**Hand-over after the site visit: driverless reach truck**

The customer runs a parts factory with its own warehouse. It owns its trucks and pays for every repair, so its fitters want worn parts they can reach, adjust and replace with ordinary tools. It needs a driverless electric reach truck that a person can also board and drive standing. We expect to sell 200 a year.

**Work**
- 1,500 kg at a 500 mm load centre, on pallets 1,100 mm square.
- 600 mm reach. Pallets come off the floor and out of racking.
- Forks up to 4.0 m, reached within 45 s with a full load.
- It also feeds a conveyor 1.2 m high under a mezzanine. No part of the truck may rise above 2.6 m there, or at the doors.
- 1.3 m/s empty, 1.0 m/s laden.
- Six hours between charges, on the site's 48 V charging stations.

**Fit**
- Waiting bays are 1.45 m wide and 2.9 m deep, and the truck waits in them with a pallet on its forks.
- No more than 2.8 t ready to run, without load, because of the upper floor.
- The customer's fork arms have ISO 2328 class 2A hooks and must fit.

**Surroundings**
- Indoors, 5 to 40 °C, two shifts, on concrete with joints and slight unevenness.
- People walk in the same aisles.

**Standards**
- ISO 3691-4 for driverless running, ISO 22915 for stability, and ISO 6055 for the driver's overhead protection, with 1,880 mm of headroom.

**Money**
The customer will pay about €75,000 a truck. That leaves us about €40,000 to build one, bought parts included. How it is made, and by whom, is open.

## Design

**What the brief comes down to**

The load weighs 14.7 kN. With 2,450 kg of truck, the floor carries 38.7 kN. Reached out, I estimate that only 3.9 kN stays on the rear wheels, so each front leg carries (38.7 − 3.9)/2 = 17.4 kN. That case sizes the legs, and the bay sizes the layout.

**Fitting a 1,100 mm pallet into the bay**

1. **Carry the pallet above the legs.** Legs that straddle it need 1,100 mm, 2 × 50 mm for side shift and 2 × 138 mm for legs and keepers. That is 1,476 mm, too wide for the bay. With the pallet above them, the truck is 1,276 mm wide. At full reach the fork heels stand 70 mm ahead of the leg noses, so a pallet can be set on the floor.

2. **Move the whole mast.** A scissor mechanism at the carriage would put many loaded pivots high on the mast, for the owner to grease and replace. A sliding mast needs four rollers and one cylinder near the floor. Drawn back, truck and pallet are 2,565 mm long; left out, they would be 3,165 mm.

3. **Use lead-acid as ballast.** Six hours at an average 1.8 kW takes 10.8 kWh, 75 % of a 48 V, 300 Ah battery. Its 550 kg sits behind the mast. A lighter lithium pack costs more and would need still more steel ballast.

**Reaching 4 m under a 2.6 m ceiling**

4. **Three stages.** Two stages with this overlap would need rails up to 2,667 mm. Three stand 2,200 mm high and lift the forks to 4,565 mm. The rails are 140 × 45 mm channels with 15 mm walls.

5. **Lift the carriage first.** If all stages rose together, forks at 1.2 m would put the mast's top near 2,957 mm. A central ram therefore gives 1,500 mm of lift before the stages move.

6. **Cylinders and pump.**
   - The ram has a 65 mm bore and lifts through a 2:1 chain: 2 × 1,770 kg × 9.81 = 35 kN, or 105 bar before friction.
   - Two 45 mm cylinders lift the stages: (100 + 2 × 1,870) kg × 9.81 = 38 kN, or 118 bar before ties, ram and friction. Relief is at 155 bar.
   - At relief each mast rod pushes 24.7 kN. Taken as pinned over its exposed 1,897 mm, a 35 mm rod buckles at 42 kN; a 30 mm rod would at 22 kN.
   - 11 l/min into the ram gives 55 mm/s, 110 at the forks. A 3 kW pump motor is enough and keeps the cost down.

**Holding the load out in front**

7. **Reach carriage.** Its rollers are 505 mm apart. The load alone puts 14.7 × 1,165/505 = 34 kN on the front pair. With mast and carriage each front roller takes about 21 kN, against a rated 45 kN. The cylinder has a 50 mm bore and 35 mm rod and pulls back with 1,001 mm² × 15 MPa = 15 kN. Rolling drag and a slight slope ask for only 1 to 2 kN.

8. **Tilt and side shift.** The load turns the forks about the tilt shaft with 14.7 kN × 0.652 m = 9.6 kN m. Two 50 mm cylinders, 298 mm below it, would give 17.5 kN m at 150 bar. The model still draws 28 mm ones, which give only 5.5 kN m; their blocks must get 50 mm bores and pistons, clear of the fixing screws. Side shift is ±50 mm on greased acetal pads. It needs about 7 kN and has 13.

**Keeping every wheel on an uneven floor**

9. **Front.** Two 125 mm wheels in each leg sit in a rocking bogie and share its load. With two fixed wheels, one of them would take all 17.4 kN at a floor joint.

10. **Rear.** A rigid drive wheel beside a rigid caster could lose grip at a floor joint. Here arms on a 50 mm cross shaft link the two: when one rises, the other drops. A spring compressed 30 mm at 36 N/mm pushes with 1.1 kN, which adds about 1.4 kN under the drive wheel.

11. **Traction and steering.**
    - At 2 % rolling resistance the laden truck needs 775 N. Behind its gearbox, the motor gives 320 N m at the wheel; at a 125 mm radius that is 2,560 N.
    - Turning the wheel on the spot takes about 0.7 × 8 kN × 35 mm = 196 N m. The gear motor gives 70 × 84/18 = 327 N m.

**Running among people, and with a driver**

12. Safety scanners stand on both legs and at the rear. Stops act on two channels: they take torque off the drives, close the brake and shut the valves. Reached out or raised, the truck only creeps.

13. The driver stands beside the motor bay, under a guard of flat bars whose rear slats arch upward for headroom. Its side beams clear 1,890 mm. If they stood 120 mm lower, the outer 110 mm or so of the standing place would have only 1,770.

**Lines to a mast that moves**

14. Six hoses and cables hang in a loop between body and mast, clamped at both ends. Three hoses and one cable run on over a grooved sheave to the inner stage. Fixed power leads have a steel duct where the mast comes near.

**How the pieces are made**

At 200 trucks a year and €40,000 each, casting patterns and press tools would not pay.
- Frame, most ties, brackets and covers: laser-cut, bent where needed. Structural plates are welded; covers are screwed on. Threads are cut in the plate.
- Rails and most bars and stops: sawn stock.
- Pins, hubs, glands, pistons and hose sheaves: turned.
- Steering gears: hobbed.
- Hood: ABS, vacuum-formed over one simple tool.
- Most loaded plates: S355. Lighter ones: S235. Transfer arms, contact plate and tilt lugs: 450 HB wear steel.
- Bought: motors, gearbox, slewing ring, wheels, rollers, chains, forks, honed tube, valves, battery, sensors and controllers.

**Assembly and service**

1. Weld and paint the frame; fit the bogies.
2. Build the rear linkage as a unit, raise it from below, shim its brackets and bolt them.
3. Fit the reach cylinder, roll in the carriage and close the rails.
4. Fit pump, controllers, battery, covers and guard.
5. Lower in the assembled mast; shim, screw and dowel it.
6. Lower in the carriage with its forks and fit the travel stops.

The battery rolls out to the right once its connector is pulled and two screws are undone. Wear plugs are adjusted by set screws, and the linkage and tilt bushes have grease nipples.

**Check against the brief**

The 50 mm tilt cylinders, and the ballast and the clamp-on tip sensors asked for below, are not in the model that follows yet, and they hold up its release.

| Target | Verdict |
|---|---|
| 1,500 kg at 500 mm | Missed at the tilt cylinders until they are enlarged; otherwise met by calculation; the fork pair is rated 2,000 kg. A load test is still to be done |
| 600 mm reach | Met, 600 mm |
| 4.0 m within 45 s | Met by calculation: 4,565 mm; 4.0 m in 36 s |
| Conveyor at 1.2 m and doors, below 2.6 m | Doors: met, 2,480 mm at the navigation laser. Conveyor: about 2,450 mm at the backrest, with the pallet 50 mm above the conveyor, if the ram goes first; to be tested at 5 °C |
| 1.3 m/s empty, 1.0 laden | 1.5 empty by calculation; laden to be tested |
| Six hours, 48 V | Met with a new battery at 1.8 kW average; the real draw, and a cold or aged battery, are to be tested. Two shifts are not covered by one charge: 16 h × 1.8 kW = 28.8 kWh, twice what the battery holds. Whether it is recharged or exchanged between, and whether the charging head suits the site's stations, must be settled with the customer |
| Bay 1.45 × 2.9 m | Met, 1.276 × 2.565 m |
| 2.8 t | Met, estimated 2.45 t before ballast |
| Class 2A fork arms | Met at the hooks, missed at the tips: the tip sensors need drilled arms. They must clamp on instead, so that the customer's own arms serve; how clamp and cable hold on a plain arm is to be worked out, and room in the pockets is to be tried |
| 1,880 mm headroom | Met, 2,140 − 250 = 1,890 mm under the side beams and 2,010 under the flat of the arches |
| ISO 6055 drop test, ISO 3691-4 | To be tested |
| ISO 22915 | Missed until ballast goes in, and then to be tested; forward tipping is estimated at a 4.5 % slope, a thin margin, and only about 3 % with an evenly loaded pallet: carried 70 mm clear of the fork heels, it has its centre at 550 + 70 = 620 mm. Steel ballast must go in at the rear, at some cost in run time; where it fits, and how much of the 350 kg left below 2.8 t it takes, is to be worked out, as all of it could overload the 900 kg caster |
| 5 to 40 °C, uneven concrete | To be tested |
| Repair with ordinary tools | Met by calculation: wear plugs adjust by set screw and cylinder glands unscrew. Pressed bushes would need a press, so an M16 threaded rod with sleeves comes with the truck, to draw them by spanner. The tightest, in the caster arm, takes an estimated 15 kN, or 0.2 × 15 kN × 16 mm = 48 N m at the nut |
| €40,000 | Not costed; plate work, lead-acid and the small pump serve it |

I accept these weak spots:
- The standing place is only about 400 mm wide, the price of a narrow body.
- Empty forks sink at only an estimated 150 to 200 mm/s.
- One valve feeds both lifts. The ram goes first only because it needs an estimated 17 bar less when laden, so this must be tried with cold oil. A mast that went first could strike the mezzanine, so the safety controller, which reads both positions, cuts off the lift if the mast rises before the ram is fully out.

design.py (build123d, millimetres) builds the pieces and their assembly, and ends with product, the parts list, where each made piece names the folder of its shop programs. Its other words: bodies: what moves as one, the first standing still; joins: how the copies of a body hold; joints: a tree, each at 0 in the pose drawn; after: joints that move first; holds_by: the pair that keeps a setting, or hand, or load; flexible: thin and springy; stops: copies that meet at the end of a range; loops: pins that close a linkage; couples: gears, screws, belts and cables; followers: pushed along until they touch; rolls: how it runs on the floor; springs: their two ends; cables: drawn only; order: each copy with the way it comes from, and how far; show: about six seconds of the product at work; along: threaded on before the wire is fixed; prop: only held or worked on; yearly: how many are made in a year; spec: the ratings, loads, sizes and flows of such a product; drives: what moves each axis; tools: tool points with their payload; unit: two parts of one bought reducer or screw; tolerances: datums, sizes and fits that matter, by piece. Part 1 of 8:

FILE: design.py
"""Driverless stand-on reach truck: 1,500 kg at 500 mm, three-stage mast, 600 mm reach.

x runs to the right, y from the front load wheel axle to the rear, z up from the floor.
Shaped plates are drawn about that datum, as their welding jigs are; all else about its own origin.
"""

import math
from collections import namedtuple
from functools import cache

from build123d import *


UP, DOWN, RIGHT, LEFT, AFT, FORE = (0, 0, 1), (0, 0, -1), (1, 0, 0), (-1, 0, 0), (0, 1, 0), (0, -1, 0)
SIDES = (1, -1)
PITCH = {3: 0.5, 4: 0.7, 5: 0.8, 6: 1, 8: 1.25, 10: 1.5, 12: 1.75, 16: 2}
CLEAR = {3: 3.4, 4: 4.5, 5: 5.5, 6: 6.6, 8: 9, 10: 11, 12: 13.5, 16: 17.5}
CLIP_T, CLIP_GROOVE = 1.5, 1.6  # DIN 471 snap rings
CLIP_SEAT = {30: 28.6, 35: 33}
BUSH_WALL, BUSH_PRESS = 3, 0.05  # ISO 4379 bushes, s6 in H7
WRAP_WALL, WRAP_PRESS = 1.5, 0.08  # ISO 3547 wrapped bushes, lined with PTFE
SUNK_HEAD, SUNK_MOUTH = 2.24, {6: 14, 8: 18.5}  # ISO 10642 heads, in diameters, and the countersinks in which they lie 0.3 deep
SHIM_T, DOWEL_D, DOWEL_PRESS, GREASE_WAY = 2, 12, 0.02, 4

# Legs and load wheels
TRACK, LOAD_WHEEL_D, LOAD_WHEEL_W, LOAD_HUB_D = 566, 125, 82, 98
AXLE_Y, AXLE_Z, AXLE_D = (0, 160), LOAD_WHEEL_D / 2, 25
LEG_IN, LEG_OUT, LEG_T, LEG_WEB_T = 500, 632, 12, 10
LEG_NOSE, LEG_NOSE_R, LEG_Z = -50, 40, (25, 125)
LEG_KINK, LEG_TAPER, LEG_TAIL, LEG_WEB_Y = 370, 7, 845, (235, 1090)
KNEE, KNEE_T = [(520, LEG_Z[1]), (600, 270, 20), (690, 270, 20)], 40
SCANNER_AT, SCANNER_EAR, SCANNER_SPLAY = (562, 440), 38, 45  # turned outward, each sees across the front and back along its flank
SCANNER_EARS = [(side * SCANNER_EAR, 0) for side in SIDES]
BEAK_Y, BEAK_Z = 400, (208, 240)  # the knee reaches over the scanner, and takes a pallet that is lowered on the legs

# The two wheels of a leg share its 17 kN in a rocking bogie, whose tails stop on the leg's webs
BOGIE_PIVOT, BOGIE_PIN_D, BOGIE_SWING = (sum(AXLE_Y) / 2, AXLE_Z), 22, 4
ROCKER_T, ROCKER_HALF, ROCKER_TAIL_Y, ROCKER_TAIL_Z = 10, 30, 250, (46.5, 103.5)
AXLE_SPACER_T = 2
BOGIE_KEEPER_T, BOGIE_KEEPER_SIZE, BOGIE_KEEPER_SCREWS = 6, (88, 40), [(-28, 0), (28, 0)]
ROCKER_OUT = LOAD_WHEEL_W / 2 + 0.2 + AXLE_SPACER_T + ROCKER_T

# Reach rails and carriage; a front roller carries 21 kN, at 730 MPa on its 42 mm tread
REACH, RAIL_Y, RAIL_Z, RAIL_H, RAIL_FLANGE = 600, (-15, 1200), 75, 100, 65
FLANGE, WALL, STAGE_GAP, ROLLER_PLAY = 45, 15, 3, 0.4
REACH_ROLLER_Y, REACH_ROLLER_W, REACH_SPIGOT_L, BUFFER_H, BUFFER_X = (640, 1145), 44, 40, 20, LEG_IN - 40
RAIL_STOP_T, RAIL_STOP_HOLES = 10, [(-32, z) for z in (-42.5, 42.5)]
SLED_OUT, SLED_BAR_W, SLED_BAR_Z, SLED_T, SLED_FLOOR_Z = LEG_IN - RAIL_FLANGE - STAGE_GAP, 60, (45, 135), 20, (45, 65)
SLED_IN, SLED_RIB_Y, SLED_GUSSET_Y = SLED_OUT - SLED_BAR_W, (960, 980), 820
REACH_AXIS_Z, REACH_SPARE, ROD_EYE_Y, ROD_END_L, ROD_BALL_W, ROD_LUG_T = 100, 5, 932, 38, 21, 12
RIB_T, RIB_X, RIB_FRONT, RIB_COPE, TIE_PLATE_W = 15, (-262, 355), 990, (45, 30), 100
TRUNNION_D, TRUNNION_DEPTH, TRUNNION_FLANGE_T, TRUNNION_SCREWS = 20, 14, 8, [(-20, 0), (20, 0)]
REACH_ENCODER_AT = (-175, 165)

# Body
BODY_HALF, BODY_FRONT, BODY_REAR, BODY_TOP, CORNER_R = 440, 975, 1840, 1200, 150
SKIN_T, FRONT_T, SKIRT_T, STRIP_T, INNER_WALL_T = 3, 8, 15, 8, 6
INNER_HALF = BODY_HALF - SKIN_T
SKIRT_Z, DECK_Z = 55, (235, 245)
LOW_BULKHEAD_Y, BULKHEAD_Y, DIVIDER_X = (RAIL_Y[1], RAIL_Y[1] + 15), (1325, 1337), (-36, -30)
SEAM_Y, PILLAR_Y, BATTERY_DOOR_Z = 1350, (1320, 1380), 865
HOUSING_SCREWS = [(y, z) for y in (1003, 1335) for z in (900, 1170)]
PANEL_STRIP_Z = (870, 300)
LOW_PANEL_SCREWS = [(y, z) for y in (1003, 1335) for z in (330, 600)]
COVER_SCREW_Y, COVER_SCREW_X, COVER_SCREW_Z = 1365, -10, (300, 730, 1160)
DASH_T, DASH_TOP, DASH_LIP_Z = 2, 1213, 1105
DASH_SCREWS = [(x, 1125) for x in (-330, -110)] + [(x, 1125) for x in (110, 330)]
DASH_REAR_SCREWS = [(x, 1180) for x in (-380, -100)]
DASH_SEAM_X, DASH_STRIP_SIZE = DIVIDER_X[0], (56, 310, 6)  # each half lifts clear of its post
DASH_STRIP_SCREWS = [(DASH_SEAM_X + x, y) for x in (-15, 15) for y in (1030, 1250)]
BUTTON_Y, BUTTON_Z = 1275, {"fault": 1126, "start": 1082, "stop": 1025}
DASH_STOP_AT, REAR_STOP_AT = (-360, 1295), (155, 1140)  # at the driver's hand, and at the end that leads
CHARGER_AT = (1080, 508)
CHARGER_HOLES = [(CHARGER_AT[0], CHARGER_AT[1] + z) for z in (-65, 65)]
REAR_SCANNER_AT, REAR_SCANNER_WINDOW = (0, 1832, LEG_Z[1]), ((-70, 70), (LEG_Z[1] - 10, 212))
BUMPER_T, BUMPER_HALF, BUMPER_OUT, BUMPER_Z = 15, 110, 35, (93, 214)  # below and above the rear scanner, and 13 further out
STRAP_AT, STRAP_W, STRAP_T, STRAP_TRAIL = (60, 60), 24, 4, 80

# Ways for hoses and looms
LOOM_WINDOW, HOSE_WINDOW, LOOP_WINDOW = ((-15, 180), (1000, 1075)), ((215, 395), (1125, 1165)), ((346, 406), (1046, 1074))
SHELF_SLOT, FLOOR_SLOT = ((-15, 170), (1349, 1395)), ((-20, 45), (206, 245))
LEAD_SLOT, LEAD_WINDOW, LEAD_NOTCH = ((384, 410), (1062, 1098)), ((298, 334), (888, 930)), ((372, 450), (825, 862))
LOOM_HOLE, PEDAL_WAY, FOOT_WAY, POST_WAY = (1178, 216), (1380, 265), (228, 880), ((1231, 1254), 1155)
LIFT_HOSE_D, HOSE_D, MAST_CABLE_D = 17, 8, 7  # DN10, DN4, and 24 V with CAN
LOOP_LANES = [(361, 0, LIFT_HOSE_D), (374.5, 0, HOSE_D), (383, 0, HOSE_D), (391, 0, MAST_CABLE_D), (398, 3, 5), (398, -3, 5)]  # x, row and diameter of each line from the body to the mast
HOSE_LANES, LANE_OFF = [(-20, HOSE_D), (-9, HOSE_D), (1.5, MAST_CABLE_D), (16.5, LIFT_HOSE_D)], 13  # x and diameter over the hose sheave, from its middle
ENTRY_AT, ENTRY_EARS, ENTRY_T = (371, sum(LOOP_WINDOW[1]) / 2), [(0, -27), (0, 27)], 14
LOOP_CLAMP_Y, LOOP_CLAMP_EARS, LANE_CLAMP_EARS, LANE_CLAMP_T, CLAMP_H = 800, [(30, 0), (60, 0)], [(-41, 0), (41, 0)], 26, 30

# Battery bay, controller panel and pump shelf
BATTERY_X, BATTERY_Y, BATTERY_Z = (-420, 435), (991, 1317), (262, 852)
BATTERY_GUIDE_T, BATTERY_GUIDE_Z = 6, (540, 580)
ROLLER_TRACK_Y, ROLLER_TRACK_HOLES = (1050, 1255), (-300, 300)
STOP_Y, GATE_SIZE, BATTERY_SWITCH_AT = (1030, 1280), 40, (400, 600)
GATE_X = BATTERY_X[1] + 1 + GATE_SIZE / 2
GATE_HOLES = [(GATE_X, STOP_Y[0] + 30), (GATE_X, STOP_Y[1] - 30)]
FAN_AT, FAN_T, FAN_HOLES = (-290, 1020), 25, [(x, y) for x in (-52.5, 52.5) for y in (-52.5, 52.5)]
ACCESS_AT, ACCESS_D, KEY_SWITCH_AT = (325, 1055), 120, (-80, 1295)
PLUG_AT, PLUG_SIZE, PLUG_HOLES, PLUG_POLE = (395, 690), (70, 180, 33), [(-22, -45), (22, -45)], 11  # a mated SB350 pair, outside the front wall at the battery's open side
DUCT_Z, DUCT_T, DUCT_DEPTH, DUCT_FLANGE, DUCT_SCREW_Z = (600, 940), 2, 16, 22, (630, 850)  # over the leads from the plug to their window, behind and below all that the mast brings near
PLUS_POLE, POLE_FUSE_SIZE, POLE_TANG_T = (PLUG_AT[0] - PLUG_POLE, 1047), (30, 30, 45), 6
LEDGE_Y, LEDGE_Z, PANEL_Z, PANEL_HALF = (993, 1315), (870, 885), (885, 893), 400
PANEL_HOLES = [(x, y) for x in (-385, 385) for y in LEDGE_Y]
Unit = namedtuple("Unit", "width depth height places")
UNITS = {
    "inverter": Unit(150, 180, 65, [(310, 1205), (150, 1205)]),
    "steering drive": Unit(120, 140, 50, [(0, 1225)]),
    "safety controller": Unit(110, 100, 90, [(-135, 1245)]),
    "computer": Unit(180, 160, 70, [(-298, 1215)]),
    "vehicle controller": Unit(110, 76, 35, [(-135, 1148)]),
    "switch": Unit(110, 84, 35, [(-325, 1055)]),
    "bus terminal": Unit(32, 84, 45, [(-87.5, 1055)]),
    "converter": Unit(150, 94, 50, [(5, 1055)]),
    "breakers": Unit(50, 94, 45, [(109, 1055)]),
    "relay": Unit(36, 84, 70, [(156, 1055)]),
    "contactor": Unit(55, 84, 75, [(266, 1055), (206, 1055)]),
    "fuse": Unit(76, 94, 45, [(338, 1055)]),
}
UNIT_FOOT = 5
BOARD_SIZE, BOARD_T, BOARD_AT, SPACER_H = (140, 84), 1.6, (-175, 1054), 8
BOARD_HOLES = [(x, y) for x in (-65, 65) for y in (-37, 37)]
BOARD_PLUGS = {"supply": (-52, 30), "valves": (-6, 30), "bus": (-45, -30)}
SHELF_Z, PUMP_AT, TANK_AT, VALVE_AT = (800, 808), (85, 1490), (315, 1510), (120, 1690)
TANK_OUTLET, TANK_ELBOW_D = (-65, 105), 32
PUMP_EARS, TANK_EARS, VALVE_EARS = (98, (90, 210, 330)), [(x, y) for x in (-60, 60) for y in (-147, 147)], [(-92, 0), (92, 0)]
HOOD_Z, HOOD_H, HOOD_T, HOOD_BUSH_T, WHEEL_PLATE_T = BODY_TOP + 1, 50, 4, 1.5, 8
HOOD_POST_T, HOOD_POST_OFF, HOOD_POST_FOOT, HOOD_SCREW_DEPTH = 20, 45, 1110, 20
HOOD_SCREWS = [(195, BULKHEAD_Y[1] + HOOD_POST_OFF), (DIVIDER_X[1] + HOOD_POST_OFF, 1758), (340, 1725)]  # into the two posts and the pillar
WHEEL_PLATE_Z = (HOOD_Z + HOOD_H - HOOD_T - WHEEL_PLATE_T, HOOD_Z + HOOD_H - HOOD_T)
SENSOR_BOLTS = (35, (90, 210, 330))
HAND_WHEEL_AT, LEVERS_AT, PEDAL_AT, HORN_AT = (130, 1590), (-230, 1240), (-230, 1470), (1690, 720)

# Overhead guard
POST_T, POST_Y, POST_FOOT, CHEEK_T = 20, (1080, 1230), 900, 12
POST_IN = INNER_HALF - POST_T
ROOF_Y, ROOF_Z, ROOF_T, SLAT_T, SLAT_H = (1040, 1794), (2140, 2240), 15, 10, 60  # the beams clear 1,890 over the standing floor, where ISO 6055 asks for 1,880
POST_BOLT_Y, POST_BOLT_Z, ROOF_BOLT_Z = (1105, 1205), (990, 1160), (2165, 2215)
SLAT_Y, ARCH_Y = range(1045, 1294, 124), range(1417, 1790, 124)
ARCH_Z, ARCH_HALF = 2260, 320
ROOF_PLATE_T, LASER_AT, BEACON_AT, SCAN_HEIGHT = 6, (0, 1603), (150, 1603), 2450
DROP_X, DROP_T, DROP_Y, CAMERA_Z, SPOT_Z = 38, 15, ARCH_Y[-1] - SLAT_T / 2, 1610, 2110
TERMINAL_AT, TERMINAL_Y, TERMINAL_BOLTS = (322, 1582), 1020, [(1105, z) for z in (1500, 1664)]
RADIO_AT = (1190, 1498)

# Rear linkage
CROSS_Y, CROSS_Z, CROSS_D, CROSS_X = 1265, 180, 50, (-245, 395)
CASTER_PIVOT, CASTER_SHAFT_D = (1365, 85), 30
BRACKET_T, BRACKET_Y, BRACKET_REAR = 25, LOW_BULKHEAD_Y[1] + SHIM_T, CROSS_Y + 48
DRIVE_FOOT_Z, DRIVE_BOLT_Z, CASTER_FOOT_Z, CASTER_BOLT_Z = (130, 230), (148, 212), (40, 230), (58, 93, 148, 212)
DRIVE_BRACKET_X, CASTER_BRACKET_X = (117, 383), (-87, -233)
HUB_D, HUB_L, KEY_W, KEY_H, KEY_L, KEY_SINK = 72, 60, 14, 9, 56, 5.5
SUPPORT_HUB_X, TRANSFER_HUB_X = (160, 340), (-130, -190)
CASTER_ARM_X, CASTER_HUB_D, CASTER_HUB_L, CASTER_PLATE_Z = -160, 56, 120, (190, 210)
CASTER_CHEEK_END = 1580  # the cheeks run out under the plate as far as the swivelling wheels let them
CONTACT_Y, NOSE_R, NOSE_Z = (1330, 1345), 40, 135
CASTER_AT, CASTER_D, CASTER_TRAIL = (-280, 1650), 160, 40
CASTER_HOLES = [(x, y) for x in (-36, 36) for y in (-36, 36)]
SWING, SUPPORT_WEB_Y, SUPPORT_BUFFER_Z, CASTER_BUFFER_AT = 2, (1363.5, 1375.5), 350, (-190, 1510)
SUPPORT_DROOP_AT, CASTER_DROOP_AT, DROOP_SPACERS, DROOP_HOLE, DROOP_WASHER_T = (205, 325), (CASTER_ARM_X, 1435), (45, 50), 30, 6  # they catch the linkage just past its swing
SPRING_X, SPRING_ARM, SPRING_ARM_T, SPRING_SPAN, SPRING_FOOT_T, SLANT = 98, 70, 20, 224, 12, math.sqrt(0.5)
SPRING_ROOT_Z = 410 + SPRING_SPAN * SLANT
SPRING_FOOT_HOLES = [(SPRING_X + x, round(SPRING_ROOT_Z) - 45) for x in (-28, 28)]
SPRING_D, SPRING_WIRE, SPRING_COILS, SPRING_FITTED, SPRING_FREE, SEAT_T = 60, 8, 8, 160, 190, 10  # 1.4 kN at the wheel: less than the rear weighs under any rated load, so the caster stays down

# Drive and steering unit
DRIVE_AT, DRIVE_WHEEL_D, DRIVE_WHEEL_W = (250, 1580), 250, 100
DRIVE_Z, LAY_X, GEAR_RATIOS, STEER_RATIO = DRIVE_WHEEL_D / 2, 78, (3.85, 5.45), 64
GEARBOX_TOP, GEAR_W, PLATFORM_Z = 325, 25, (385, 410)
MODULE, RING_TEETH, PINION_TEETH, BACKLASH = 3, 84, 18, 0.25
STEER_OFFSET, STEER_ANGLE = MODULE * (RING_TEETH + PINION_TEETH) / 2 + 0.4, 135
SLEW_INNER_BOLTS, SLEW_OUTER_BOLTS = (72, range(0, 360, 60)), (106, [22.5 + 45 * k for k in range(8)])
MOTOR_BOLTS, STEER_BOLTS, WHEEL_BOLTS = (100, range(0, 360, 90)), (50, range(0, 360, 90)), (40, range(90, 450, 72))
MOTOR_D, MOTOR_H, MOTOR_PILOT, STEER_PILOT, EAR_T = 170, 265, 100, 70, 12
BRAKE_BOLTS, BRAKE_H = (58, (30, 150, 270)), 45

MAST_Y, MAST_D, MAST_Z = 730, 140, (65, 2200)
MAST_REAR = MAST_Y + MAST_D / 2
OUTER_X = 350
MIDDLE_X, INNER_X, CARRIAGE_X = (OUTER_X - k * (FLANGE + STAGE_GAP) for k in (1, 2, 3))
ROLLER_Z, STAGE_STROKE, FREE_LIFT, LIFTED = (135, 585), 1500, 1500, 310  # strokes
STUB_D, STUB_SPIGOT, STUB_WELD, ROLLER_W, PLUG_D = 35, 25, 6, 24, 20
STAGE_GUIDE_D, STAGE_GUIDE_AT = 40, (MAST_Y, MAST_Z[1] - 25)  # just above the top roller's travel
MAST_BOLTS, MAST_DOWELS = [(MAST_Y + y, z) for y in (-32, 32) for z in (160, 300, 440)], [(MAST_Y + y, z) for y in (-32, 32) for z in (230, 370)]
TIE_T, TIE_H, HEAD_TIE_H, TIE_R, TIE_REAR, MIDDLE_TIE_REAR = 10, 85, 55, 16, 954, 860
FOOT_Z, HEAD_Z = (130, 155), (2180, 2200)
OUTER_TIE_Z, MIDDLE_TIE_Z = (FOOT_Z[1], 950), (320, 1000)
ANCHOR_TIE_Z, ANCHOR_TIE_LAP, ANCHOR_TIE_HALF = (1935, 2095), 120, OUTER_X + TIE_T
ANCHOR_TIE_MID = sum(ANCHOR_TIE_Z) / 2
INNER_TIE_T, INNER_TIE_H, INNER_TIE_Z, TOP_TIE_Z = 12, 120, (200, 480, 1040), 2080
TRAVEL_STOP_AT, TRAVEL_STOP_SIZE, TRAVEL_STOP_HOLES = (177, 2170), (54, 30, 45), [(-14, 0), (14, 0)]  # ISO 3691-1: they keep the carriage in its rails when its chain is slack
STAGE_STOP_SIZE, OVERTRAVEL = (40, 30, 150), 10  # the same for the inner stage
LIFT_AT, LIFT_CLAMP_Z, LIFT_ENCODER_AT = (303, 865), 1761, (-60, 897)
SHEAVE_X, SHEAVE_Y, SHEAVE_R, SHEAVE_W, SHEAVE_PIN_D = (215, -215, 124), 878, 51, 40, 30
HOSE_SHEAVE_R, HOSE_SHEAVE_W, HOSE_SHEAVE_RIM, SHEAVE_RIM, KEEPER, KEEPER_PIN = 53, 56, 10, 6, 20, (10, 110, 79)
STAGE_CHAIN_H, RAM_CHAIN_H = 16, 18  # leaf chains to ISO 4347: two BL534 and one BL644, each five times as strong as its rated load
LUG_T, LUG_REACH = 12, 90
SHEAVE_Z = HEAD_Z[0] - LUG_REACH
LUG_X, HOSE_LUG_X = (width / 2 + 0.5 + LUG_T / 2 for width in (SHEAVE_W, HOSE_SHEAVE_W))
ANCHOR_OFF, ANCHOR_HOLE, ANCHOR_LUG_W, ANCHOR_LUG_H = 15, 16.5, 40, INNER_TIE_H  # a lug is as high as its tie, so that both nuts stand clear of tie and welds
ANCHOR_BAR_X, ANCHOR_BAR_Z, NUT_WINDOW = (180, OUTER_X), (ANCHOR_TIE_Z[0] - 10, ANCHOR_TIE_Z[0] + 30), (64, 24)
ANCHOR_TAIL, ANCHOR_HEAD, SHORT_ANCHOR, LONG_ANCHOR = 22, 35, 60, 170  # the long ones take up 2 % of chain wear
RAM_Y, RAM_SHELF_Z, RAM_SHEAVE_R, RAM_HOSE_X, RAM_ENCODER_AT = 724, (565, 585), 61, 43, (-75, 745)
RAM_TOP, CROSSHEAD_T = 1475 + LIFTED / 2, 20
RAM_SHEAVE_Z = RAM_TOP + CROSSHEAD_T + LUG_REACH
RAM_CLAMP_Z, STEADY_T, STEADY_PLAY = INNER_TIE_Z[2] + INNER_TIE_H, 20, 0.8
SPINE_X, SPINE_T, SPINE_NECK, SPINE_TIP, SPINE_R, SPINE_Z = 40, 15, 50, 25, 10, (INNER_TIE_Z[0] + 15, RAM_CLAMP_Z - 15)  # the ram's two spines span all three inner ties
SADDLE_OFF, SADDLE_HALF, RAM_STRAP_T, RAM_STRAP_SCREW_X = 12, 68, 3, (-55, 55)  # the ram is laid into a saddle from the front and strapped
GUARD_HALF, GUARD_Z, GUARD_RIM, GUARD_T, MESH = 252, (900, 2107), 24, 4, (56, 28)
GUARD_SCREW_X = (-240, 240)
GUARD_HOLES = [(x, z) for x in GUARD_SCREW_X for z in (OUTER_TIE_Z[1] + TIE_H / 2, ANCHOR_TIE_MID)]
LAMP_X, LAMP_Z, LAMP_BACK, LAMP_WING, LAMP_T, RED_LAMP = 440, 2045, 775, 496, 5, (745, -60)
LAMP_BOLT_Y = (MAST_Y - 20, MAST_Y + 20)

# Hydraulic cylinders
Bore = namedtuple("Bore", "bore tube rod collar thread head")
SLIM, STOUT, REACHER = Bore(45, 55, 35, 68, 56, 68), Bore(65, 75, 50, 82, 74, 82), Bore(50, 60, 35, 105, 60, 72)
BASE_H, BASE_SPIGOT, PISTON_H, ROD_SINK, SOCKET, GLAND_H = 30, 6, 36, 4, 8, 56
CORD, SEAL_GROOVE, RELIEF, SEAL_DEPTH, GLAND_SEAL_Z, WIPER_Z, PORT_Z = 3, 3.6, 4.15, 2.45, 22, 50, 16
CUP_SECTION, CUP_H, CUP_GROOVE, PISTON_SEAL_Z, ROD_SEAL_Z = 4, 6.3, 7, 8.5, 37.5  # lip seals in ISO 5597 grooves
STRIP_SECTION, STRIP_H, STRIP_GROOVE, STRIP_Z, METAL_GAP = 1.5, 9.5, 9.7, 23, 0.4  # guide strips keep iron off tube and rod
LEAD_IN, LEAD_IN_ANGLE = 2, 15  # at the tube's mouth; the collar is that much wider, so that the piston's seal passes its port untouched
PORT_PITCH, PORT_DEPTH, PASSAGE_D, SPOT_FACE = {10: 1, 16: 1.5}, 14, 10, (20, 1.2)  # ISO 9974-1 ports
STEM_D, STEM_END = 30, 5
ROOT_FACE, BEVEL_ANGLE = 1, 35  # base and tube meet in a V groove, backed by the spigot and welded through the whole wall
STUD_L, STUD_IN, PISTON_TAP, PIN_SPANNER = 45, 19, 22, 26
PISTON_Z = BASE_H + BASE_SPIGOT
CLOSED = PISTON_Z + PISTON_H + GLAND_H
REACH_STROKE = REACH + 2 * REACH_SPARE
REACH_BASE_Y = SLED_RIB_Y[1] + 12 + CLOSED + REACH_STROKE
TRUNNION_Z, TRUNNION_RIB_X = 12, REACHER.collar / 2 + 2 + RIB_T / 2
TRUNNION = (REACH_BASE_Y - (CLOSED - GLAND_H + REACH_STROKE) - TRUNNION_Z, REACH_AXIS_Z)

# Forks, and the fork plate to ISO 2328 class 2A
FORK_L, FORK_W, FORK_T, FORK_TIP_T, FORK_X, FORK_FACE = 1070, 100, 40, 25, 272, 480
FORK_TOP = 65 + LIFTED
FORK_TIP, TIP_SCREW_X = FORK_FACE - FORK_L, (-36, 36)
PLATE_Y, PLATE_HALF = (FORK_FACE + FORK_T, FORK_FACE + FORK_T + 15), 360
PLATE_Z = (FORK_TOP - FORK_T + 76, FORK_TOP - FORK_T + 76 + 407)
PLATE_MID, HOOK_H, NOTCH_X = sum(PLATE_Z) / 2, 32, range(50, FORK_X + 1, 74)
BACKREST_HALF, BACKREST_Y, BACKREST_Z, BACKREST_T, BACKREST_PITCH, BACKREST_RAIL_Z = 377, (495, 535), (540, 1450), 15, 122, 930
BACKREST_BOLTS = [(335, z) for z in (575, 705)]
PALLET_CAMERA_Z, PALLET_CAMERA_SIZE, PALLET_CAMERA_EARS, PALLET_CAMERA_FLANGE_T = 500, (90, 50, 28), [(-56, 0), (56, 0)], 4  # sunk in the plate, where the forks pass it
FORK_BORE_D, FORK_BORE_Z = 8, FORK_TOP - 14  # for the tip sensor's cable

# Lift carriage, tilt and side shift
GUIDE_W, GUIDE_H, GUIDE_WALL, GUIDE_INSET, SHIFT = 60, 40, 10, 16, 50
GUIDE_Y, TILT_T, TILT_HALF = PLATE_Y[1] + GUIDE_W / 2, 25, 250
TILT_BACK, GUIDE_REACH = GUIDE_Y + TILT_T / 2, 407 / 2 - GUIDE_INSET
PAD_X, PAD_L, PAD_FLOOR, PAD_GROOVE, GUIDE_HALF = 190, 80, 9.6, (8, 1.5), 310
PAD_SEAT = GUIDE_REACH - GUIDE_WALL - 10
TILT, TILT_PIVOT, TILT_SHAFT_D, TILT_PIN, TILT_PIN_D = (-2, 5), (632, 800), 35, (612, 502), 25
TILT_EYE_R, TILT_ROLLER_D, TILT_NIPPLE_WAY = 34, 36, (0, -SLANT, SLANT)
TILT_THROAT_R, TILT_THROAT_DROP = 10, 4  # the lug's throat is rounded under the shift guide
CARRIAGE_T, TILT_LUG_T, CROSS_PLATE_Y, CROSS_PLATE_Z = 25, 20, (628, 648), (570, 850)
CARRIAGE_IN = CARRIAGE_X - CARRIAGE_T
TILT_LUG_X, TILT_ROD_X, TILT_BLOCK = CARRIAGE_IN - 3 - TILT_LUG_T / 2, CARRIAGE_IN - 38, 76
TILT_BOLTS = [(y, TILT_PIN[1] + z) for y in (682, 772) for z in (-28, 28)]
SHIFT_EYE_X, SHIFT_BOSS, SHIFT_SPIGOT = 70, 16, 28
SHIFT_BOLTS = [(x, PLATE_MID + z) for x in (-125, -25) for z in (-52, 52)]
CARRIAGE_UNIT_AT, CARRIAGE_UNIT_EARS, CARRIAGE_UNIT_T = (110, 625), [(-32, 0), (32, 0)], 28

# Cargo
PALLET, PALLET_FRONT, PALLET_Z, PALLET_BLOCK, CARGO_FOOT = 1100, -690, (255, 392), 120, 570
# Rows of the casting: y, half width, height of its shoulder, height of its crown
CARGO_ROWS = [(-50, 528, 785, 803), (30, 536, 880, 950), (150, 542, 968, 1085), (300, 534, 1005, 1162), (480, 525, 1015, 1176), (700, 500, 950, 1110)]
CARGO_Y, CARGO_SKEW, CARGO_LOW = -400, 6, 465


# ---------------------------------------------------------------- features

def about(size, middle=0):
    return middle - size / 2, middle + size / 2


def circle_of(radius, angles, centre=(0, 0)):
    return [(centre[0] + radius * math.cos(math.radians(a)), centre[1] + radius * math.sin(math.radians(a))) for a in angles]


def moved_by(points, centre):
    return [(u + centre[0], v + centre[1]) for u, v in points]


def on(axis, level, points):
    """Points of a plane across that axis, in space."""
    return [{"x": (level, u, v), "y": (u, level, v), "z": (u, v, level)}[axis] for u, v in points]


def face_plane(axis, span):
    """The plane from which an extrusion covers that span of the axis."""
    return {"x": Plane.YZ.offset(span[0]), "y": Plane.XZ.offset(-span[1]), "z": Plane.XY.offset(span[0])}[axis]


def outline(corners, plane):
    """A polygon as a face; a corner's third number is its radius."""
    points, edges, ends = [Vector(*c[:2]) for c in corners], [], []
    for corner, before, point, after in zip(corners, points[-1:] + points, points, points[1:] + points):
        back, onward, radius = (before - point).normalized(), (after - point).normalized(), corner[2] if len(corner) == 3 else 0
        half = math.radians(back.get_angle(onward)) / 2
        ends.append([point + way * (radius / math.tan(half)) for way in (back, onward)])
        if radius:
            edges.append(Edge.make_three_point_arc(ends[-1][0], point + (back + onward).normalized() * (radius / math.sin(half) - radius), ends[-1][1]))
    edges += [Edge.make_line(a[1], b[0]) for a, b in zip(ends, ends[1:] + ends) if (a[1] - b[0]).length > 1e-6]
    return plane * Face(Wire(edges))


def oblong(u, v, radius=0):
    return [(u[0], v[0], radius), (u[1], v[0], radius), (u[1], v[1], radius), (u[0], v[1], radius)]


def plate(axis, span, corners, mode=Mode.ADD):
    plane = face_plane(axis, span)
    extrude(outline(corners, plane), span[1] - span[0], dir=plane.z_dir, mode=mode)


def window(axis, span, u, v, radius=0):
    plate(axis, span, oblong(u, v, radius), Mode.SUBTRACT)


def block(x, y, z, radius=0):
    plate("z", z, oblong(x, y, radius))


def rounds(axis, span, d, points=((0, 0),), mode=Mode.ADD):
    with Locations(face_plane(axis, span)), Locations(*points):
        Cylinder(d / 2, span[1] - span[0], align=(Align.CENTER, Align.CENTER, Align.MIN), mode=mode)


def holes(axis, span, d, points=((0, 0),)):
    rounds(axis, span, d, points, Mode.SUBTRACT)


def blind_taps(axis, face, depth, d, points=((0, 0),)):
    """Threads that run from a face along the axis, or against it if depth is negative, with room under the tap."""
    holes(axis, sorted((face, face + depth)), d, points)
    holes(axis, sorted((face, face + depth + math.copysign(2 * PITCH[d], depth))), round(d - PITCH[d] + 0.01, 1), points)


def countersinks(axis, face, way, mouth, d, points):
    """Cones of 90 degrees that run that way from a face into holes of that diameter."""
    with Locations(*[Plane(point, z_dir=way) for point in on(axis, face, points)]):
        Cone(mouth / 2, d / 2, (mouth - d) / 2, align=(Align.CENTER, Align.CENTER, Align.MIN), mode=Mode.SUBTRACT)


def grease_way(axis, face, bore, point):
    """A nipple's thread in a face, and the passage from it to a bore."""
    blind_taps(axis, face, math.copysign(8, bore - face), 6, [point])
    holes(axis, sorted((face, bore)), GREASE_WAY, [point])


def folded(axis, span, path, thickness, radius, mode=Mode.ADD):
    """Sheet that lies to the left of a path, with that radius inside each bend."""
    ways = [(Vector(*b) - Vector(*a)).normalized() for a, b in zip(path, path[1:])]
    near, far = [], []
    for point, before, after in zip(path, ways[:1] + ways, ways + ways[-1:]):
        across = Vector(-before.Y - after.Y, before.X + after.X) * (thickness / (1 + before.dot(after)))
        turn = round(before.cross(after).Z, 6)
        near.append((*point, turn and radius + thickness * (turn > 0)))
        far.append((point[0] + across.X, point[1] + across.Y, turn and radius + thickness * (turn < 0)))
    plate(axis, span, near + far[::-1], mode)


def turned(profile, mode=Mode.ADD):
    """A profile of (diameter, z) corners, revolved about z."""
    revolve(outline([(c[0] / 2, *c[1:]) for c in profile], Plane.XZ), Axis.Z, mode=mode)


def groove(d, floor, z):
    """A groove between two diameters."""
    turned([(d, z[0]), (floor, z[0]), (floor, z[1]), (d, z[1])], Mode.SUBTRACT)


def sleeve(outside, bore, z, edge=0.5):
    """A bush or pin with all its edges broken."""
    inside = [(bore + 2 * edge, z[1]), (bore, z[1] - edge), (bore, z[0] + edge), (bore + 2 * edge, z[0])] if bore else [(0, z[1]), (0, z[0])]
    turned([(outside - 2 * edge, z[0]), (outside, z[0] + edge), (outside, z[1] - edge), (outside - 2 * edge, z[1]), *inside])


def hexagon(across, z, mode=Mode.ADD):
    plate("z", z, circle_of(across / math.sqrt(3), range(0, 360, 60)), mode)


def channel_section(depth, flange, wall):
    """Its back lies at 0 and its flanges point to the negative side."""
    half = depth / 2
    return [(0, -half), (0, half), (-flange, half), (-flange, half - wall), (-wall, half - wall), (-wall, wall - half), (-flange, wall - half), (-flange, -half)]


def swapped(corners):
    return [(c[1], c[0], *c[2:]) for c in corners]


def both_sides(corners):
    """An outline from its right half."""
    return corners + [(-c[0], *c[1:]) for c in corners[::-1]]


def gear_outline(teeth):
    """Involute teeth of 20 degrees, the first on the x axis."""
    pitch, pressure = MODULE * teeth / 2, math.radians(20)
    base, root, tip = pitch * math.cos(pressure), pitch - 1.25 * MODULE, pitch + MODULE
    involute = lambda angle: math.tan(angle) - angle
    half = lambda r: math.degrees((math.pi * MODULE - BACKLASH) / 4 / pitch + involute(pressure) - involute(math.acos(min(base / r, 1))))
    radii = [root, (max(base, root) + pitch) / 2, pitch + MODULE / 4, tip]
    flank = lambda tooth, side: [Vector(circle_of(r, [tooth * 360 / teeth + side * half(r)])[0]) for r in radii[::-side]]
    flanks = [flank(tooth, side) for tooth in range(teeth) for side in (-1, 1)]
    edges = [edge for a, b in zip(flanks, flanks[1:] + flanks[:1]) for edge in (Edge.make_spline(a), Edge.make_line(a[-1], b[0]))]
    return Face(Wire(edges))


# ---------------------------------------------------------------- standard parts

@cache
def make_cap_screw(d, length):
    head, key = {3: (5.5, 2.5), 4: (7, 3), 5: (8.5, 4), 6: (10, 5), 8: (13, 6), 10: (16, 8), 12: (18, 10), 16: (24, 14)}[d]
    with BuildPart() as screw:
        turned([(0, -length), (d - 1, -length), (d, 0.5 - length), (d, 0), (head, 0), (head, 0.9 * d), (head - 0.2 * d, d), (0, d)])
        hexagon(key, (0.45 * d, d), Mode.SUBTRACT)
    return screw.part


@cache
def make_button_screw(d, length):
    head, height, key = {5: (9.5, 2.75, 3), 6: (10.5, 3.3, 4), 8: (14, 4.4, 5)}[d]
    with BuildPart() as screw:
        turned([(0, -length), (d - 1, -length), (d, 0.5 - length), (d, 0), (head, 0), (head, 0.2 * height), (0.8 * head, 0.7 * height), (0.5 * head, height), (0, height)])
        hexagon(key, (0.4 * height, height), Mode.SUBTRACT)
    return screw.part


@cache
def make_sunk_screw(d, length):
    head, key = SUNK_HEAD * d, {6: 4, 8: 5}[d]
    with BuildPart() as screw:
        turned([(0, -length), (d - 1.2, -length), (d, 0.6 - length), (d, (d - head) / 2), (head, 0), (0, 0)])
        hexagon(key, (-0.44 * d, 0), Mode.SUBTRACT)
    return screw.part


@cache
def make_set_screw(d, length):
    with BuildPart() as screw:
        turned([(0, -length), (d - 1.2, -length), (d, 0.6 - length), (d, 0), (0, 0)])
        hexagon(d / 2, (-0.45 * d, 0), Mode.SUBTRACT)
    return screw.part


@cache
def make_hex_bolt(length):
    with BuildPart() as bolt:
        turned([(0, -length), (14.8, -length), (16, 0.6 - length), (16, 0), (0, 0)])
        hexagon(24, (0, 10))
    return bolt.part


@cache
def make_nut(height):
    with BuildPart() as nut:
        hexagon(24, (0, height))
        holes("z", (0, height), 16)
    return nut.part


@cache
def make_ring(outside, bore, height):
    with BuildPart() as ring:
        rounds("z", (0, height), outside)
        holes("z", (0, height), bore)
    return ring.part


@cache
def make_snap_ring(shaft):
    with BuildPart() as ring:
        rounds("z", (0, CLIP_T), shaft + 6)
        holes("z", (0, CLIP_T), CLIP_SEAT[shaft])
        window("z", (0, CLIP_T), (0, shaft), about(3))
    return ring.part


@cache
def make_o_ring(bore):
    with BuildPart() as ring:
        Torus((bore + CORD) / 2, CORD / 2)
    return ring.part


@cache
def make_key(width, height, length):
    with BuildPart() as key:
        with BuildSketch():
            SlotOverall(length, width)
        extrude(amount=height)
    return key.part


@cache
def make_buffer():
    with BuildPart() as buffer:
        turned([(0, -10), (8, -10), (8, 0), (25, 0), (25, BUFFER_H, 2), (0, BUFFER_H)])
    return buffer.part


@cache
def make_roller(gap, width):
    """A sealed mast roller, picked to suit the gap between a channel's flanges."""
    d, race = gap - ROLLER_PLAY, STUB_D + 9
    with BuildPart() as roller:
        turned([(STUB_D, 0), (race, 0), (race, 3), (race + 12, 3), (race + 12, 0.5), (d, 0.5, 0.5), (d, width - 0.5, 0.5), (race + 12, width - 0.5),
                (race + 12, width - 3), (race, width - 3), (race, width), (STUB_D, width)])
    return roller.part


@cache
def make_grease_nipple():
    with BuildPart() as nipple:
        turned([(0, -5.5), (6, -5.5), (6, 0), (4.8, 0), (4.8, 5.5), (6.5, 7), (6.5, 8.5), (4, 10), (0, 10)])
        hexagon(7, (0, 3))
    return nipple.part


@cache
def make_dowel(length):
    with BuildPart() as dowel:
        sleeve(DOWEL_D, 0, (0, length), 1.2)
    return dowel.part


@cache
def make_wrapped_bush(bore, length):
    return make_ring(bore + 2 * WRAP_WALL + WRAP_PRESS, bore, length)


def grease_groove(bore, z):
    """A ring groove in a bush, fed by a hole on its x side."""
    groove(bore + 1.6, bore, about(GREASE_WAY + 1, z))
    holes("x", (0, bore), GREASE_WAY, [(0, z)])


# ---------------------------------------------------------------- legs

AXLES = [(y, AXLE_Z) for y in AXLE_Y]
LEG_NOSE_CORNERS = [(LEG_NOSE, LEG_Z[0], LEG_NOSE_R), (LEG_NOSE, LEG_Z[1], LEG_NOSE_R)]
LEG_SLOPE = math.tan(math.radians(LEG_TAPER))


@cache
def make_leg_plate():
    span = about(LEG_T)
    with BuildPart() as leg:
        plate("x", span, [*LEG_NOSE_CORNERS, (*KNEE[0], 20), *KNEE[1:], (740, DECK_Z[0], 20), (BULKHEAD_Y[1], DECK_Z[0]), (BULKHEAD_Y[1], LEG_Z[1], 20), (1240, LEG_Z[0], 20)])
        holes("x", span, BOGIE_PIN_D, [BOGIE_PIVOT])
        holes("x", span, 18, [LOOM_HOLE])
    return leg.part


@cache
def make_leg_cheek_right():
    span = (LEG_OUT - LEG_T, LEG_OUT)
    tail = circle_of(LEG_TAIL, [90 + LEG_TAPER], (LEG_OUT, LEG_KINK))[0]
    with BuildPart() as cheek:
        folded("z", LEG_Z, [(LEG_OUT, LEG_NOSE), (LEG_OUT, LEG_KINK), tail], LEG_T, 25)
        plate("x", (LEG_IN, LEG_OUT + 1), [*LEG_NOSE_CORNERS, (BODY_REAR, LEG_Z[1]), (BODY_REAR, LEG_Z[0])], Mode.INTERSECT)
        holes("x", span, BOGIE_PIN_D, [BOGIE_PIVOT])
        holes("z", (LEG_Z[0], AXLE_Z), 6, [(sum(span) / 2, BOGIE_PIVOT[0])])
        holes("x", span, 6, moved_by(BOGIE_KEEPER_SCREWS, BOGIE_PIVOT))
    return cheek.part


@cache
def make_leg_cheek_left():
    return mirror(make_leg_cheek_right(), Plane.YZ)


@cache
def make_leg_web():
    inside, outside, span = LEG_IN + LEG_T, LEG_OUT - LEG_T, about(LEG_WEB_T)
    kink = LEG_KINK - LEG_T * LEG_SLOPE / 2
    with BuildPart() as web:
        plate("z", span, [(inside, LEG_WEB_Y[0]), (outside, LEG_WEB_Y[0]), (outside, kink, 25), (outside - (LEG_WEB_Y[1] - kink) * LEG_SLOPE, LEG_WEB_Y[1]), (inside, LEG_WEB_Y[1])])
        holes("z", span, 5, circle_of(SCANNER_EAR, (SCANNER_SPLAY, SCANNER_SPLAY + 180), SCANNER_AT))
        holes("z", span, 14, [SCANNER_AT])
    return web.part


@cache
def make_leg_knee():
    """A whole rated load on the beak's tip bends it with 260 MPa."""
    (foot, _), (under, top) = KNEE[0], BEAK_Z
    with BuildPart() as knee:
        plate("x", about(KNEE_T), [KNEE[0], (foot, under, 20), (BEAK_Y, under, 6), (BEAK_Y, top, 12), (foot, top, 40), *KNEE[1:], (880, LEG_Z[1] + 12), (880, LEG_Z[1])])
    return knee.part


@cache
def make_reach_rail():
    with BuildPart() as rail:
        plate("y", RAIL_Y, channel_section(RAIL_H, RAIL_FLANGE, WALL))
        blind_taps("y", RAIL_Y[0], 14, 6, RAIL_STOP_HOLES)
    return rail.part


@cache
def make_rail_stop():
    span = (RAIL_Y[0] - RAIL_STOP_T, RAIL_Y[0])
    with BuildPart() as stop:
        plate("y", span, oblong((-RAIL_FLANGE, -1), about(RAIL_H), 4))
        holes("y", span, CLEAR[6], RAIL_STOP_HOLES)
        holes("y", span, 8, [(BUFFER_X - LEG_IN, 0)])
    return stop.part


@cache
def make_load_wheel():
    half = LOAD_WHEEL_W / 2 - 1
    with BuildPart() as tyre:
        turned([(LOAD_HUB_D, -half), (LOAD_WHEEL_D, -half, 4), (LOAD_WHEEL_D, half, 4), (LOAD_HUB_D, half)])
    return tyre.part


@cache
def make_load_wheel_hub():
    """Bored N7 for two 6205 bearings."""
    half, seat = LOAD_WHEEL_W / 2, 51.98
    side = [(44, half - 15), (seat, half - 15), (seat, half - 0.5), (53, half), (LOAD_HUB_D, half)]
    with BuildPart() as hub:
        turned(side + [(d, -z) for d, z in side[::-1]])
    return hub.part


def plain_pin(d, length):
    with BuildPart() as pin:
        sleeve(d - 0.02, 0, about(length), 1)
        blind_taps("z", length / 2, -16, 8)  # for a puller
    return pin.part


@cache
def make_load_axle():
    return plain_pin(AXLE_D, 2 * ROCKER_OUT - 1)


@cache
def make_bogie_pin():
    return plain_pin(BOGIE_PIN_D, LEG_OUT - LEG_IN - 1)


@cache
def make_bogie_keeper():
    """It shuts the pin in from outside, as the reach rail does from inside; the set screw only keeps the pin from turning"""
    span, (length, height) = (0, BOGIE_KEEPER_T), BOGIE_KEEPER_SIZE
    with BuildPart() as keeper:
        block(about(length), about(height), span, 12)
        holes("z", span, CLEAR[6], BOGIE_KEEPER_SCREWS)
        countersinks("z", BOGIE_KEEPER_T, DOWN, SUNK_MOUTH[6], CLEAR[6], BOGIE_KEEPER_SCREWS)
    return keeper.part


@cache
def make_rocker():
    span, (low, high), front, tail = about(ROCKER_T), about(2 * ROCKER_HALF, AXLE_Z), AXLE_Y[0] - ROCKER_HALF, ROCKER_TAIL_Y
    with BuildPart() as rocker:
        plate("x", span, [(front, low, 24), (AXLE_Y[1] + 20, low, 20), (tail - 35, ROCKER_TAIL_Z[0], 20), (tail, ROCKER_TAIL_Z[0], 6), (tail, ROCKER_TAIL_Z[1], 6),
                          (tail - 35, ROCKER_TAIL_Z[1], 20), (AXLE_Y[1] + 20, high, 20), (front, high, 24)])
        holes("x", span, AXLE_D, AXLES)
        holes("x", span, BOGIE_PIN_D + 2 * WRAP_WALL, [BOGIE_PIVOT])
        holes("z", (low, AXLE_Z), 6, [(0, y) for y in AXLE_Y])
    return rocker.part


@cache
def make_axle_spacer():
    return make_ring(33, AXLE_D + 0.3, AXLE_SPACER_T)


# ---------------------------------------------------------------- body

BRACKET_BOLTS = [(x, z) for xs, zs in ((DRIVE_BRACKET_X, DRIVE_BOLT_Z), (CASTER_BRACKET_X, CASTER_BOLT_Z)) for x in xs for z in zs]
ENCODER_EARS = [(-33, 0), (33, 0)]
PEDAL_HOLES = moved_by([(-65, 0), (65, 0)], PEDAL_AT)
PILLAR_IN = INNER_HALF - STRIP_T
DUCT_X = (LEAD_WINDOW[0][0] - DUCT_T, LEAD_WINDOW[0][1] + DUCT_T)
DUCT_SCREWS = [(x, z) for x in (DUCT_X[0] - DUCT_FLANGE + 7, DUCT_X[1] + DUCT_FLANGE - 7) for z in DUCT_SCREW_Z]


@cache
def make_lower_bulkhead():
    span = LOW_BULKHEAD_Y
    with BuildPart() as bulkhead:
        plate("y", span, oblong(about(2 * LEG_IN), (LEG_Z[0], DECK_Z[0])))
        holes("y", span, REACHER.tube + 10, [(0, REACH_AXIS_Z)])
        window("y", span, *FLOOR_SLOT, 8)
        holes("y", span, CLEAR[12], BRACKET_BOLTS)
        holes("y", span, 8, [(side * BUFFER_X, RAIL_Z) for side in SIDES])
        holes("y", span, 5, moved_by(ENCODER_EARS, REACH_ENCODER_AT))
        holes("y", span, 6, [STRAP_AT])
    return bulkhead.part


@cache
def make_tie_plate():
    with BuildPart() as tie:
        block(about(2 * (LEG_IN - RAIL_FLANGE)), (RAIL_Y[1] - TIE_PLATE_W, RAIL_Y[1]), (LEG_Z[0], LEG_Z[0] + WALL))
    return tie.part


def rib_plate(nose):
    """It boxes the lower bulkhead to deck and tie plate, and leads the rear linkage's moment to the front wall; the looms pass its cope."""
    rear, foot, top = LOW_BULKHEAD_Y[0], LEG_Z[0] + WALL, DECK_Z[0]
    cope_y, cope_z = rear - RIB_COPE[0], top - RIB_COPE[1]
    plate("x", about(RIB_T), [(rear, foot), (rear, cope_z), (cope_y, cope_z, 12), (cope_y, top), (RIB_FRONT, top), (RIB_FRONT, nose, 20), (rear - TIE_PLATE_W, foot)])


@cache
def make_frame_rib():
    with BuildPart() as rib:
        rib_plate(DECK_Z[0] - 40)
    return rib.part


@cache
def make_trunnion_rib():
    with BuildPart() as rib:
        rib_plate(REACH_AXIS_Z - 45)
        holes("x", about(RIB_T), TRUNNION_D, [TRUNNION])
        holes("x", about(RIB_T), 8, moved_by(TRUNNION_SCREWS, TRUNNION))
    return rib.part


@cache
def make_skirt():
    front = LOW_BULKHEAD_Y[1]
    with BuildPart() as skirt:
        folded("z", (SKIRT_Z, DECK_Z[0]), both_sides([(BODY_HALF, front), (BODY_HALF, BODY_REAR)]), SKIRT_T, CORNER_R - SKIRT_T)
        window("y", (BODY_REAR - SKIRT_T, BODY_REAR), *REAR_SCANNER_WINDOW)
    return skirt.part


@cache
def make_scanner_shelf():
    x, y, z = REAR_SCANNER_AT
    with BuildPart() as shelf:
        block(about(110, x), about(68, y), (z - 10, z), 10)
        holes("z", (z - 10, z), 5, [(x + side * SCANNER_EAR, y) for side in SIDES])
    return shelf.part


@cache
def make_scanner_bumper():
    with BuildPart() as bumper:
        plate("z", (0, BUMPER_T), both_sides([(BUMPER_HALF, 0), (BUMPER_HALF, 10, 4), (BUMPER_HALF - 45, BUMPER_OUT, 40)]))
    return bumper.part

@cache
def make_deck():
    """Battery floor, standing floor and the rim of the motor bay in one plate."""
    wing, rim = LEG_IN + LEG_T / 2, 22
    with BuildPart() as deck:
        plate("z", DECK_Z, both_sides([(wing, BODY_FRONT, 10), (wing, BULKHEAD_Y[1], 10), (BODY_HALF, BULKHEAD_Y[1] + 50, 20), (BODY_HALF, BODY_REAR, CORNER_R)]))
        plate("z", DECK_Z, [(DIVIDER_X[1] + 12, BULKHEAD_Y[1], 6), (BODY_HALF - rim, BULKHEAD_Y[1], 6), (BODY_HALF - rim, BODY_REAR - rim, CORNER_R - rim),
                            (DIVIDER_X[1] + 12, BODY_REAR - rim, 6)], Mode.SUBTRACT)
        holes("z", DECK_Z, 6, [(x, y) for x in ROLLER_TRACK_HOLES for y in ROLLER_TRACK_Y] + PEDAL_HOLES)
        holes("z", DECK_Z, 8, [CASTER_BUFFER_AT])
        holes("z", DECK_Z, 10, GATE_HOLES)
        holes("z", DECK_Z, 12, [CASTER_DROOP_AT])
    return deck.part


@cache
def make_bulkhead():
    span = BULKHEAD_Y
    with BuildPart() as bulkhead:
        plate("y", span, oblong(about(2 * PILLAR_IN), (DECK_Z[1], BODY_TOP)))
        window("y", span, *LOOM_WINDOW, 10)
        window("y", span, *HOSE_WINDOW, 15)
        window("y", span, about(44, SPRING_X), about(76, round(SPRING_ROOT_Z) + 117), 15)  # for the spring's adjusting bolt
        holes("y", span, 8, [(DRIVE_AT[0], SUPPORT_BUFFER_Z)])
        holes("y", span, 6, DASH_REAR_SCREWS)
        holes("y", span, 12, [*SPRING_FOOT_HOLES, BATTERY_SWITCH_AT, SUPPORT_DROOP_AT])
    return bulkhead.part


@cache
def make_front_wall():
    span = (BODY_FRONT, BODY_FRONT + FRONT_T)
    with BuildPart() as wall:
        plate("y", span, oblong(about(2 * INNER_HALF), (DECK_Z[1], BODY_TOP)))
        window("y", span, *LOOP_WINDOW, 12)
        window("y", span, *LEAD_WINDOW, 12)
        window("y", span, *LEAD_NOTCH, 12)  # the battery's leads leave with it
        holes("y", span, 6, DASH_SCREWS + moved_by(PLUG_HOLES, PLUG_AT))
        holes("y", span, 5, moved_by(ENTRY_EARS, ENTRY_AT) + DUCT_SCREWS)
        holes("y", span, 4, moved_by(FAN_HOLES, FAN_AT))
        with BuildSketch(face_plane("y", span)):  # the fan's intake
            with Locations(FAN_AT), GridLocations(0, 20, 1, 5):
                SlotOverall(88, 10)
        extrude(amount=FRONT_T, mode=Mode.SUBTRACT)
    return wall.part


@cache
def make_lead_duct():
    (left, right), wall, face = DUCT_X, BODY_FRONT - DUCT_T, BODY_FRONT - DUCT_DEPTH
    with BuildPart() as duct:
        folded("z", DUCT_Z, [(left - DUCT_FLANGE, wall), (left, wall), (left, face), (right, face), (right, wall), (right + DUCT_FLANGE, wall)], DUCT_T, 2)
        holes("y", (wall, BODY_FRONT), CLEAR[5], DUCT_SCREWS)
    return duct.part


@cache
def make_pillar_strip():
    span = about(STRIP_T)
    taps = [p for p in HOUSING_SCREWS + LOW_PANEL_SCREWS if p[0] > PILLAR_Y[0]] + [(COVER_SCREW_Y, z) for z in COVER_SCREW_Z]
    with BuildPart() as strip:
        plate("x", span, oblong(PILLAR_Y, (DECK_Z[1], BODY_TOP)))
        holes("x", span, 6, taps)
    return strip.part


@cache
def make_panel_strip():
    span, front = about(STRIP_T), BODY_FRONT + FRONT_T
    with BuildPart() as strip:
        plate("x", span, oblong((front, front + 40), (0, BODY_TOP - PANEL_STRIP_Z[0])))
        holes("x", span, 6, [(y, z - PANEL_STRIP_Z[0]) for y, z in HOUSING_SCREWS if y < PILLAR_Y[0]])
    return strip.part


@cache
def make_divider():
    rear, thickness = BODY_REAR - SKIN_T, DIVIDER_X[1] - DIVIDER_X[0]
    with BuildPart() as divider:
        folded("z", (DECK_Z[1], BODY_TOP), [(20, rear), (DIVIDER_X[0], rear), (DIVIDER_X[0], BULKHEAD_Y[1])], thickness, 8)
        holes("y", (rear - thickness, rear), 6, [(COVER_SCREW_X, z) for z in COVER_SCREW_Z])
        holes("x", DIVIDER_X, 6, [HORN_AT])
        holes("x", DIVIDER_X, 14, [PEDAL_WAY])
    return divider.part


@cache
def make_operator_wall():
    """It turns through half of the corner and leaves the way in."""
    knee = (-BODY_HALF, BODY_REAR - CORNER_R + CORNER_R * math.tan(math.radians(22.5)))
    with BuildPart() as wall:
        folded("z", (DECK_Z[1], BODY_TOP), [circle_of(75, [45], knee)[0], knee, (-BODY_HALF, PILLAR_Y[1])], INNER_WALL_T, CORNER_R - INNER_WALL_T)
    return wall.part


@cache
def make_post_cheek():
    span = about(CHEEK_T)
    with BuildPart() as cheek:
        plate("x", span, oblong((BODY_FRONT + FRONT_T, BULKHEAD_Y[0]), (POST_FOOT, BODY_TOP)))
        window("x", span, about(44, BUTTON_Y), (BUTTON_Z["stop"] - 25, BUTTON_Z["fault"] + 17), 15)
        window("x", span, POST_WAY[0], (POST_WAY[1], BODY_TOP + 10), 8)
        holes("x", span, CLEAR[12], [(y, z) for y in POST_BOLT_Y for z in POST_BOLT_Z])
    return cheek.part


@cache
def make_ledge():
    with BuildPart() as ledge:
        block(about(2 * PANEL_HALF), about(20), LEDGE_Z)
        holes("z", LEDGE_Z, 6, [(x, 0) for x, y in PANEL_HOLES if y == LEDGE_Y[0]])
    return ledge.part


@cache
def make_battery_stop():
    with BuildPart() as stop:
        block((BATTERY_X[0] - 13, BATTERY_X[0] - 1), STOP_Y, (DECK_Z[1], DECK_Z[1] + 50))
    return stop.part


@cache
def make_battery_gate():
    span = (DECK_Z[1], DECK_Z[1] + GATE_SIZE)
    with BuildPart() as gate:
        block(about(GATE_SIZE, GATE_X), STOP_Y, span)
        holes("z", span, CLEAR[10], GATE_HOLES)
    return gate.part
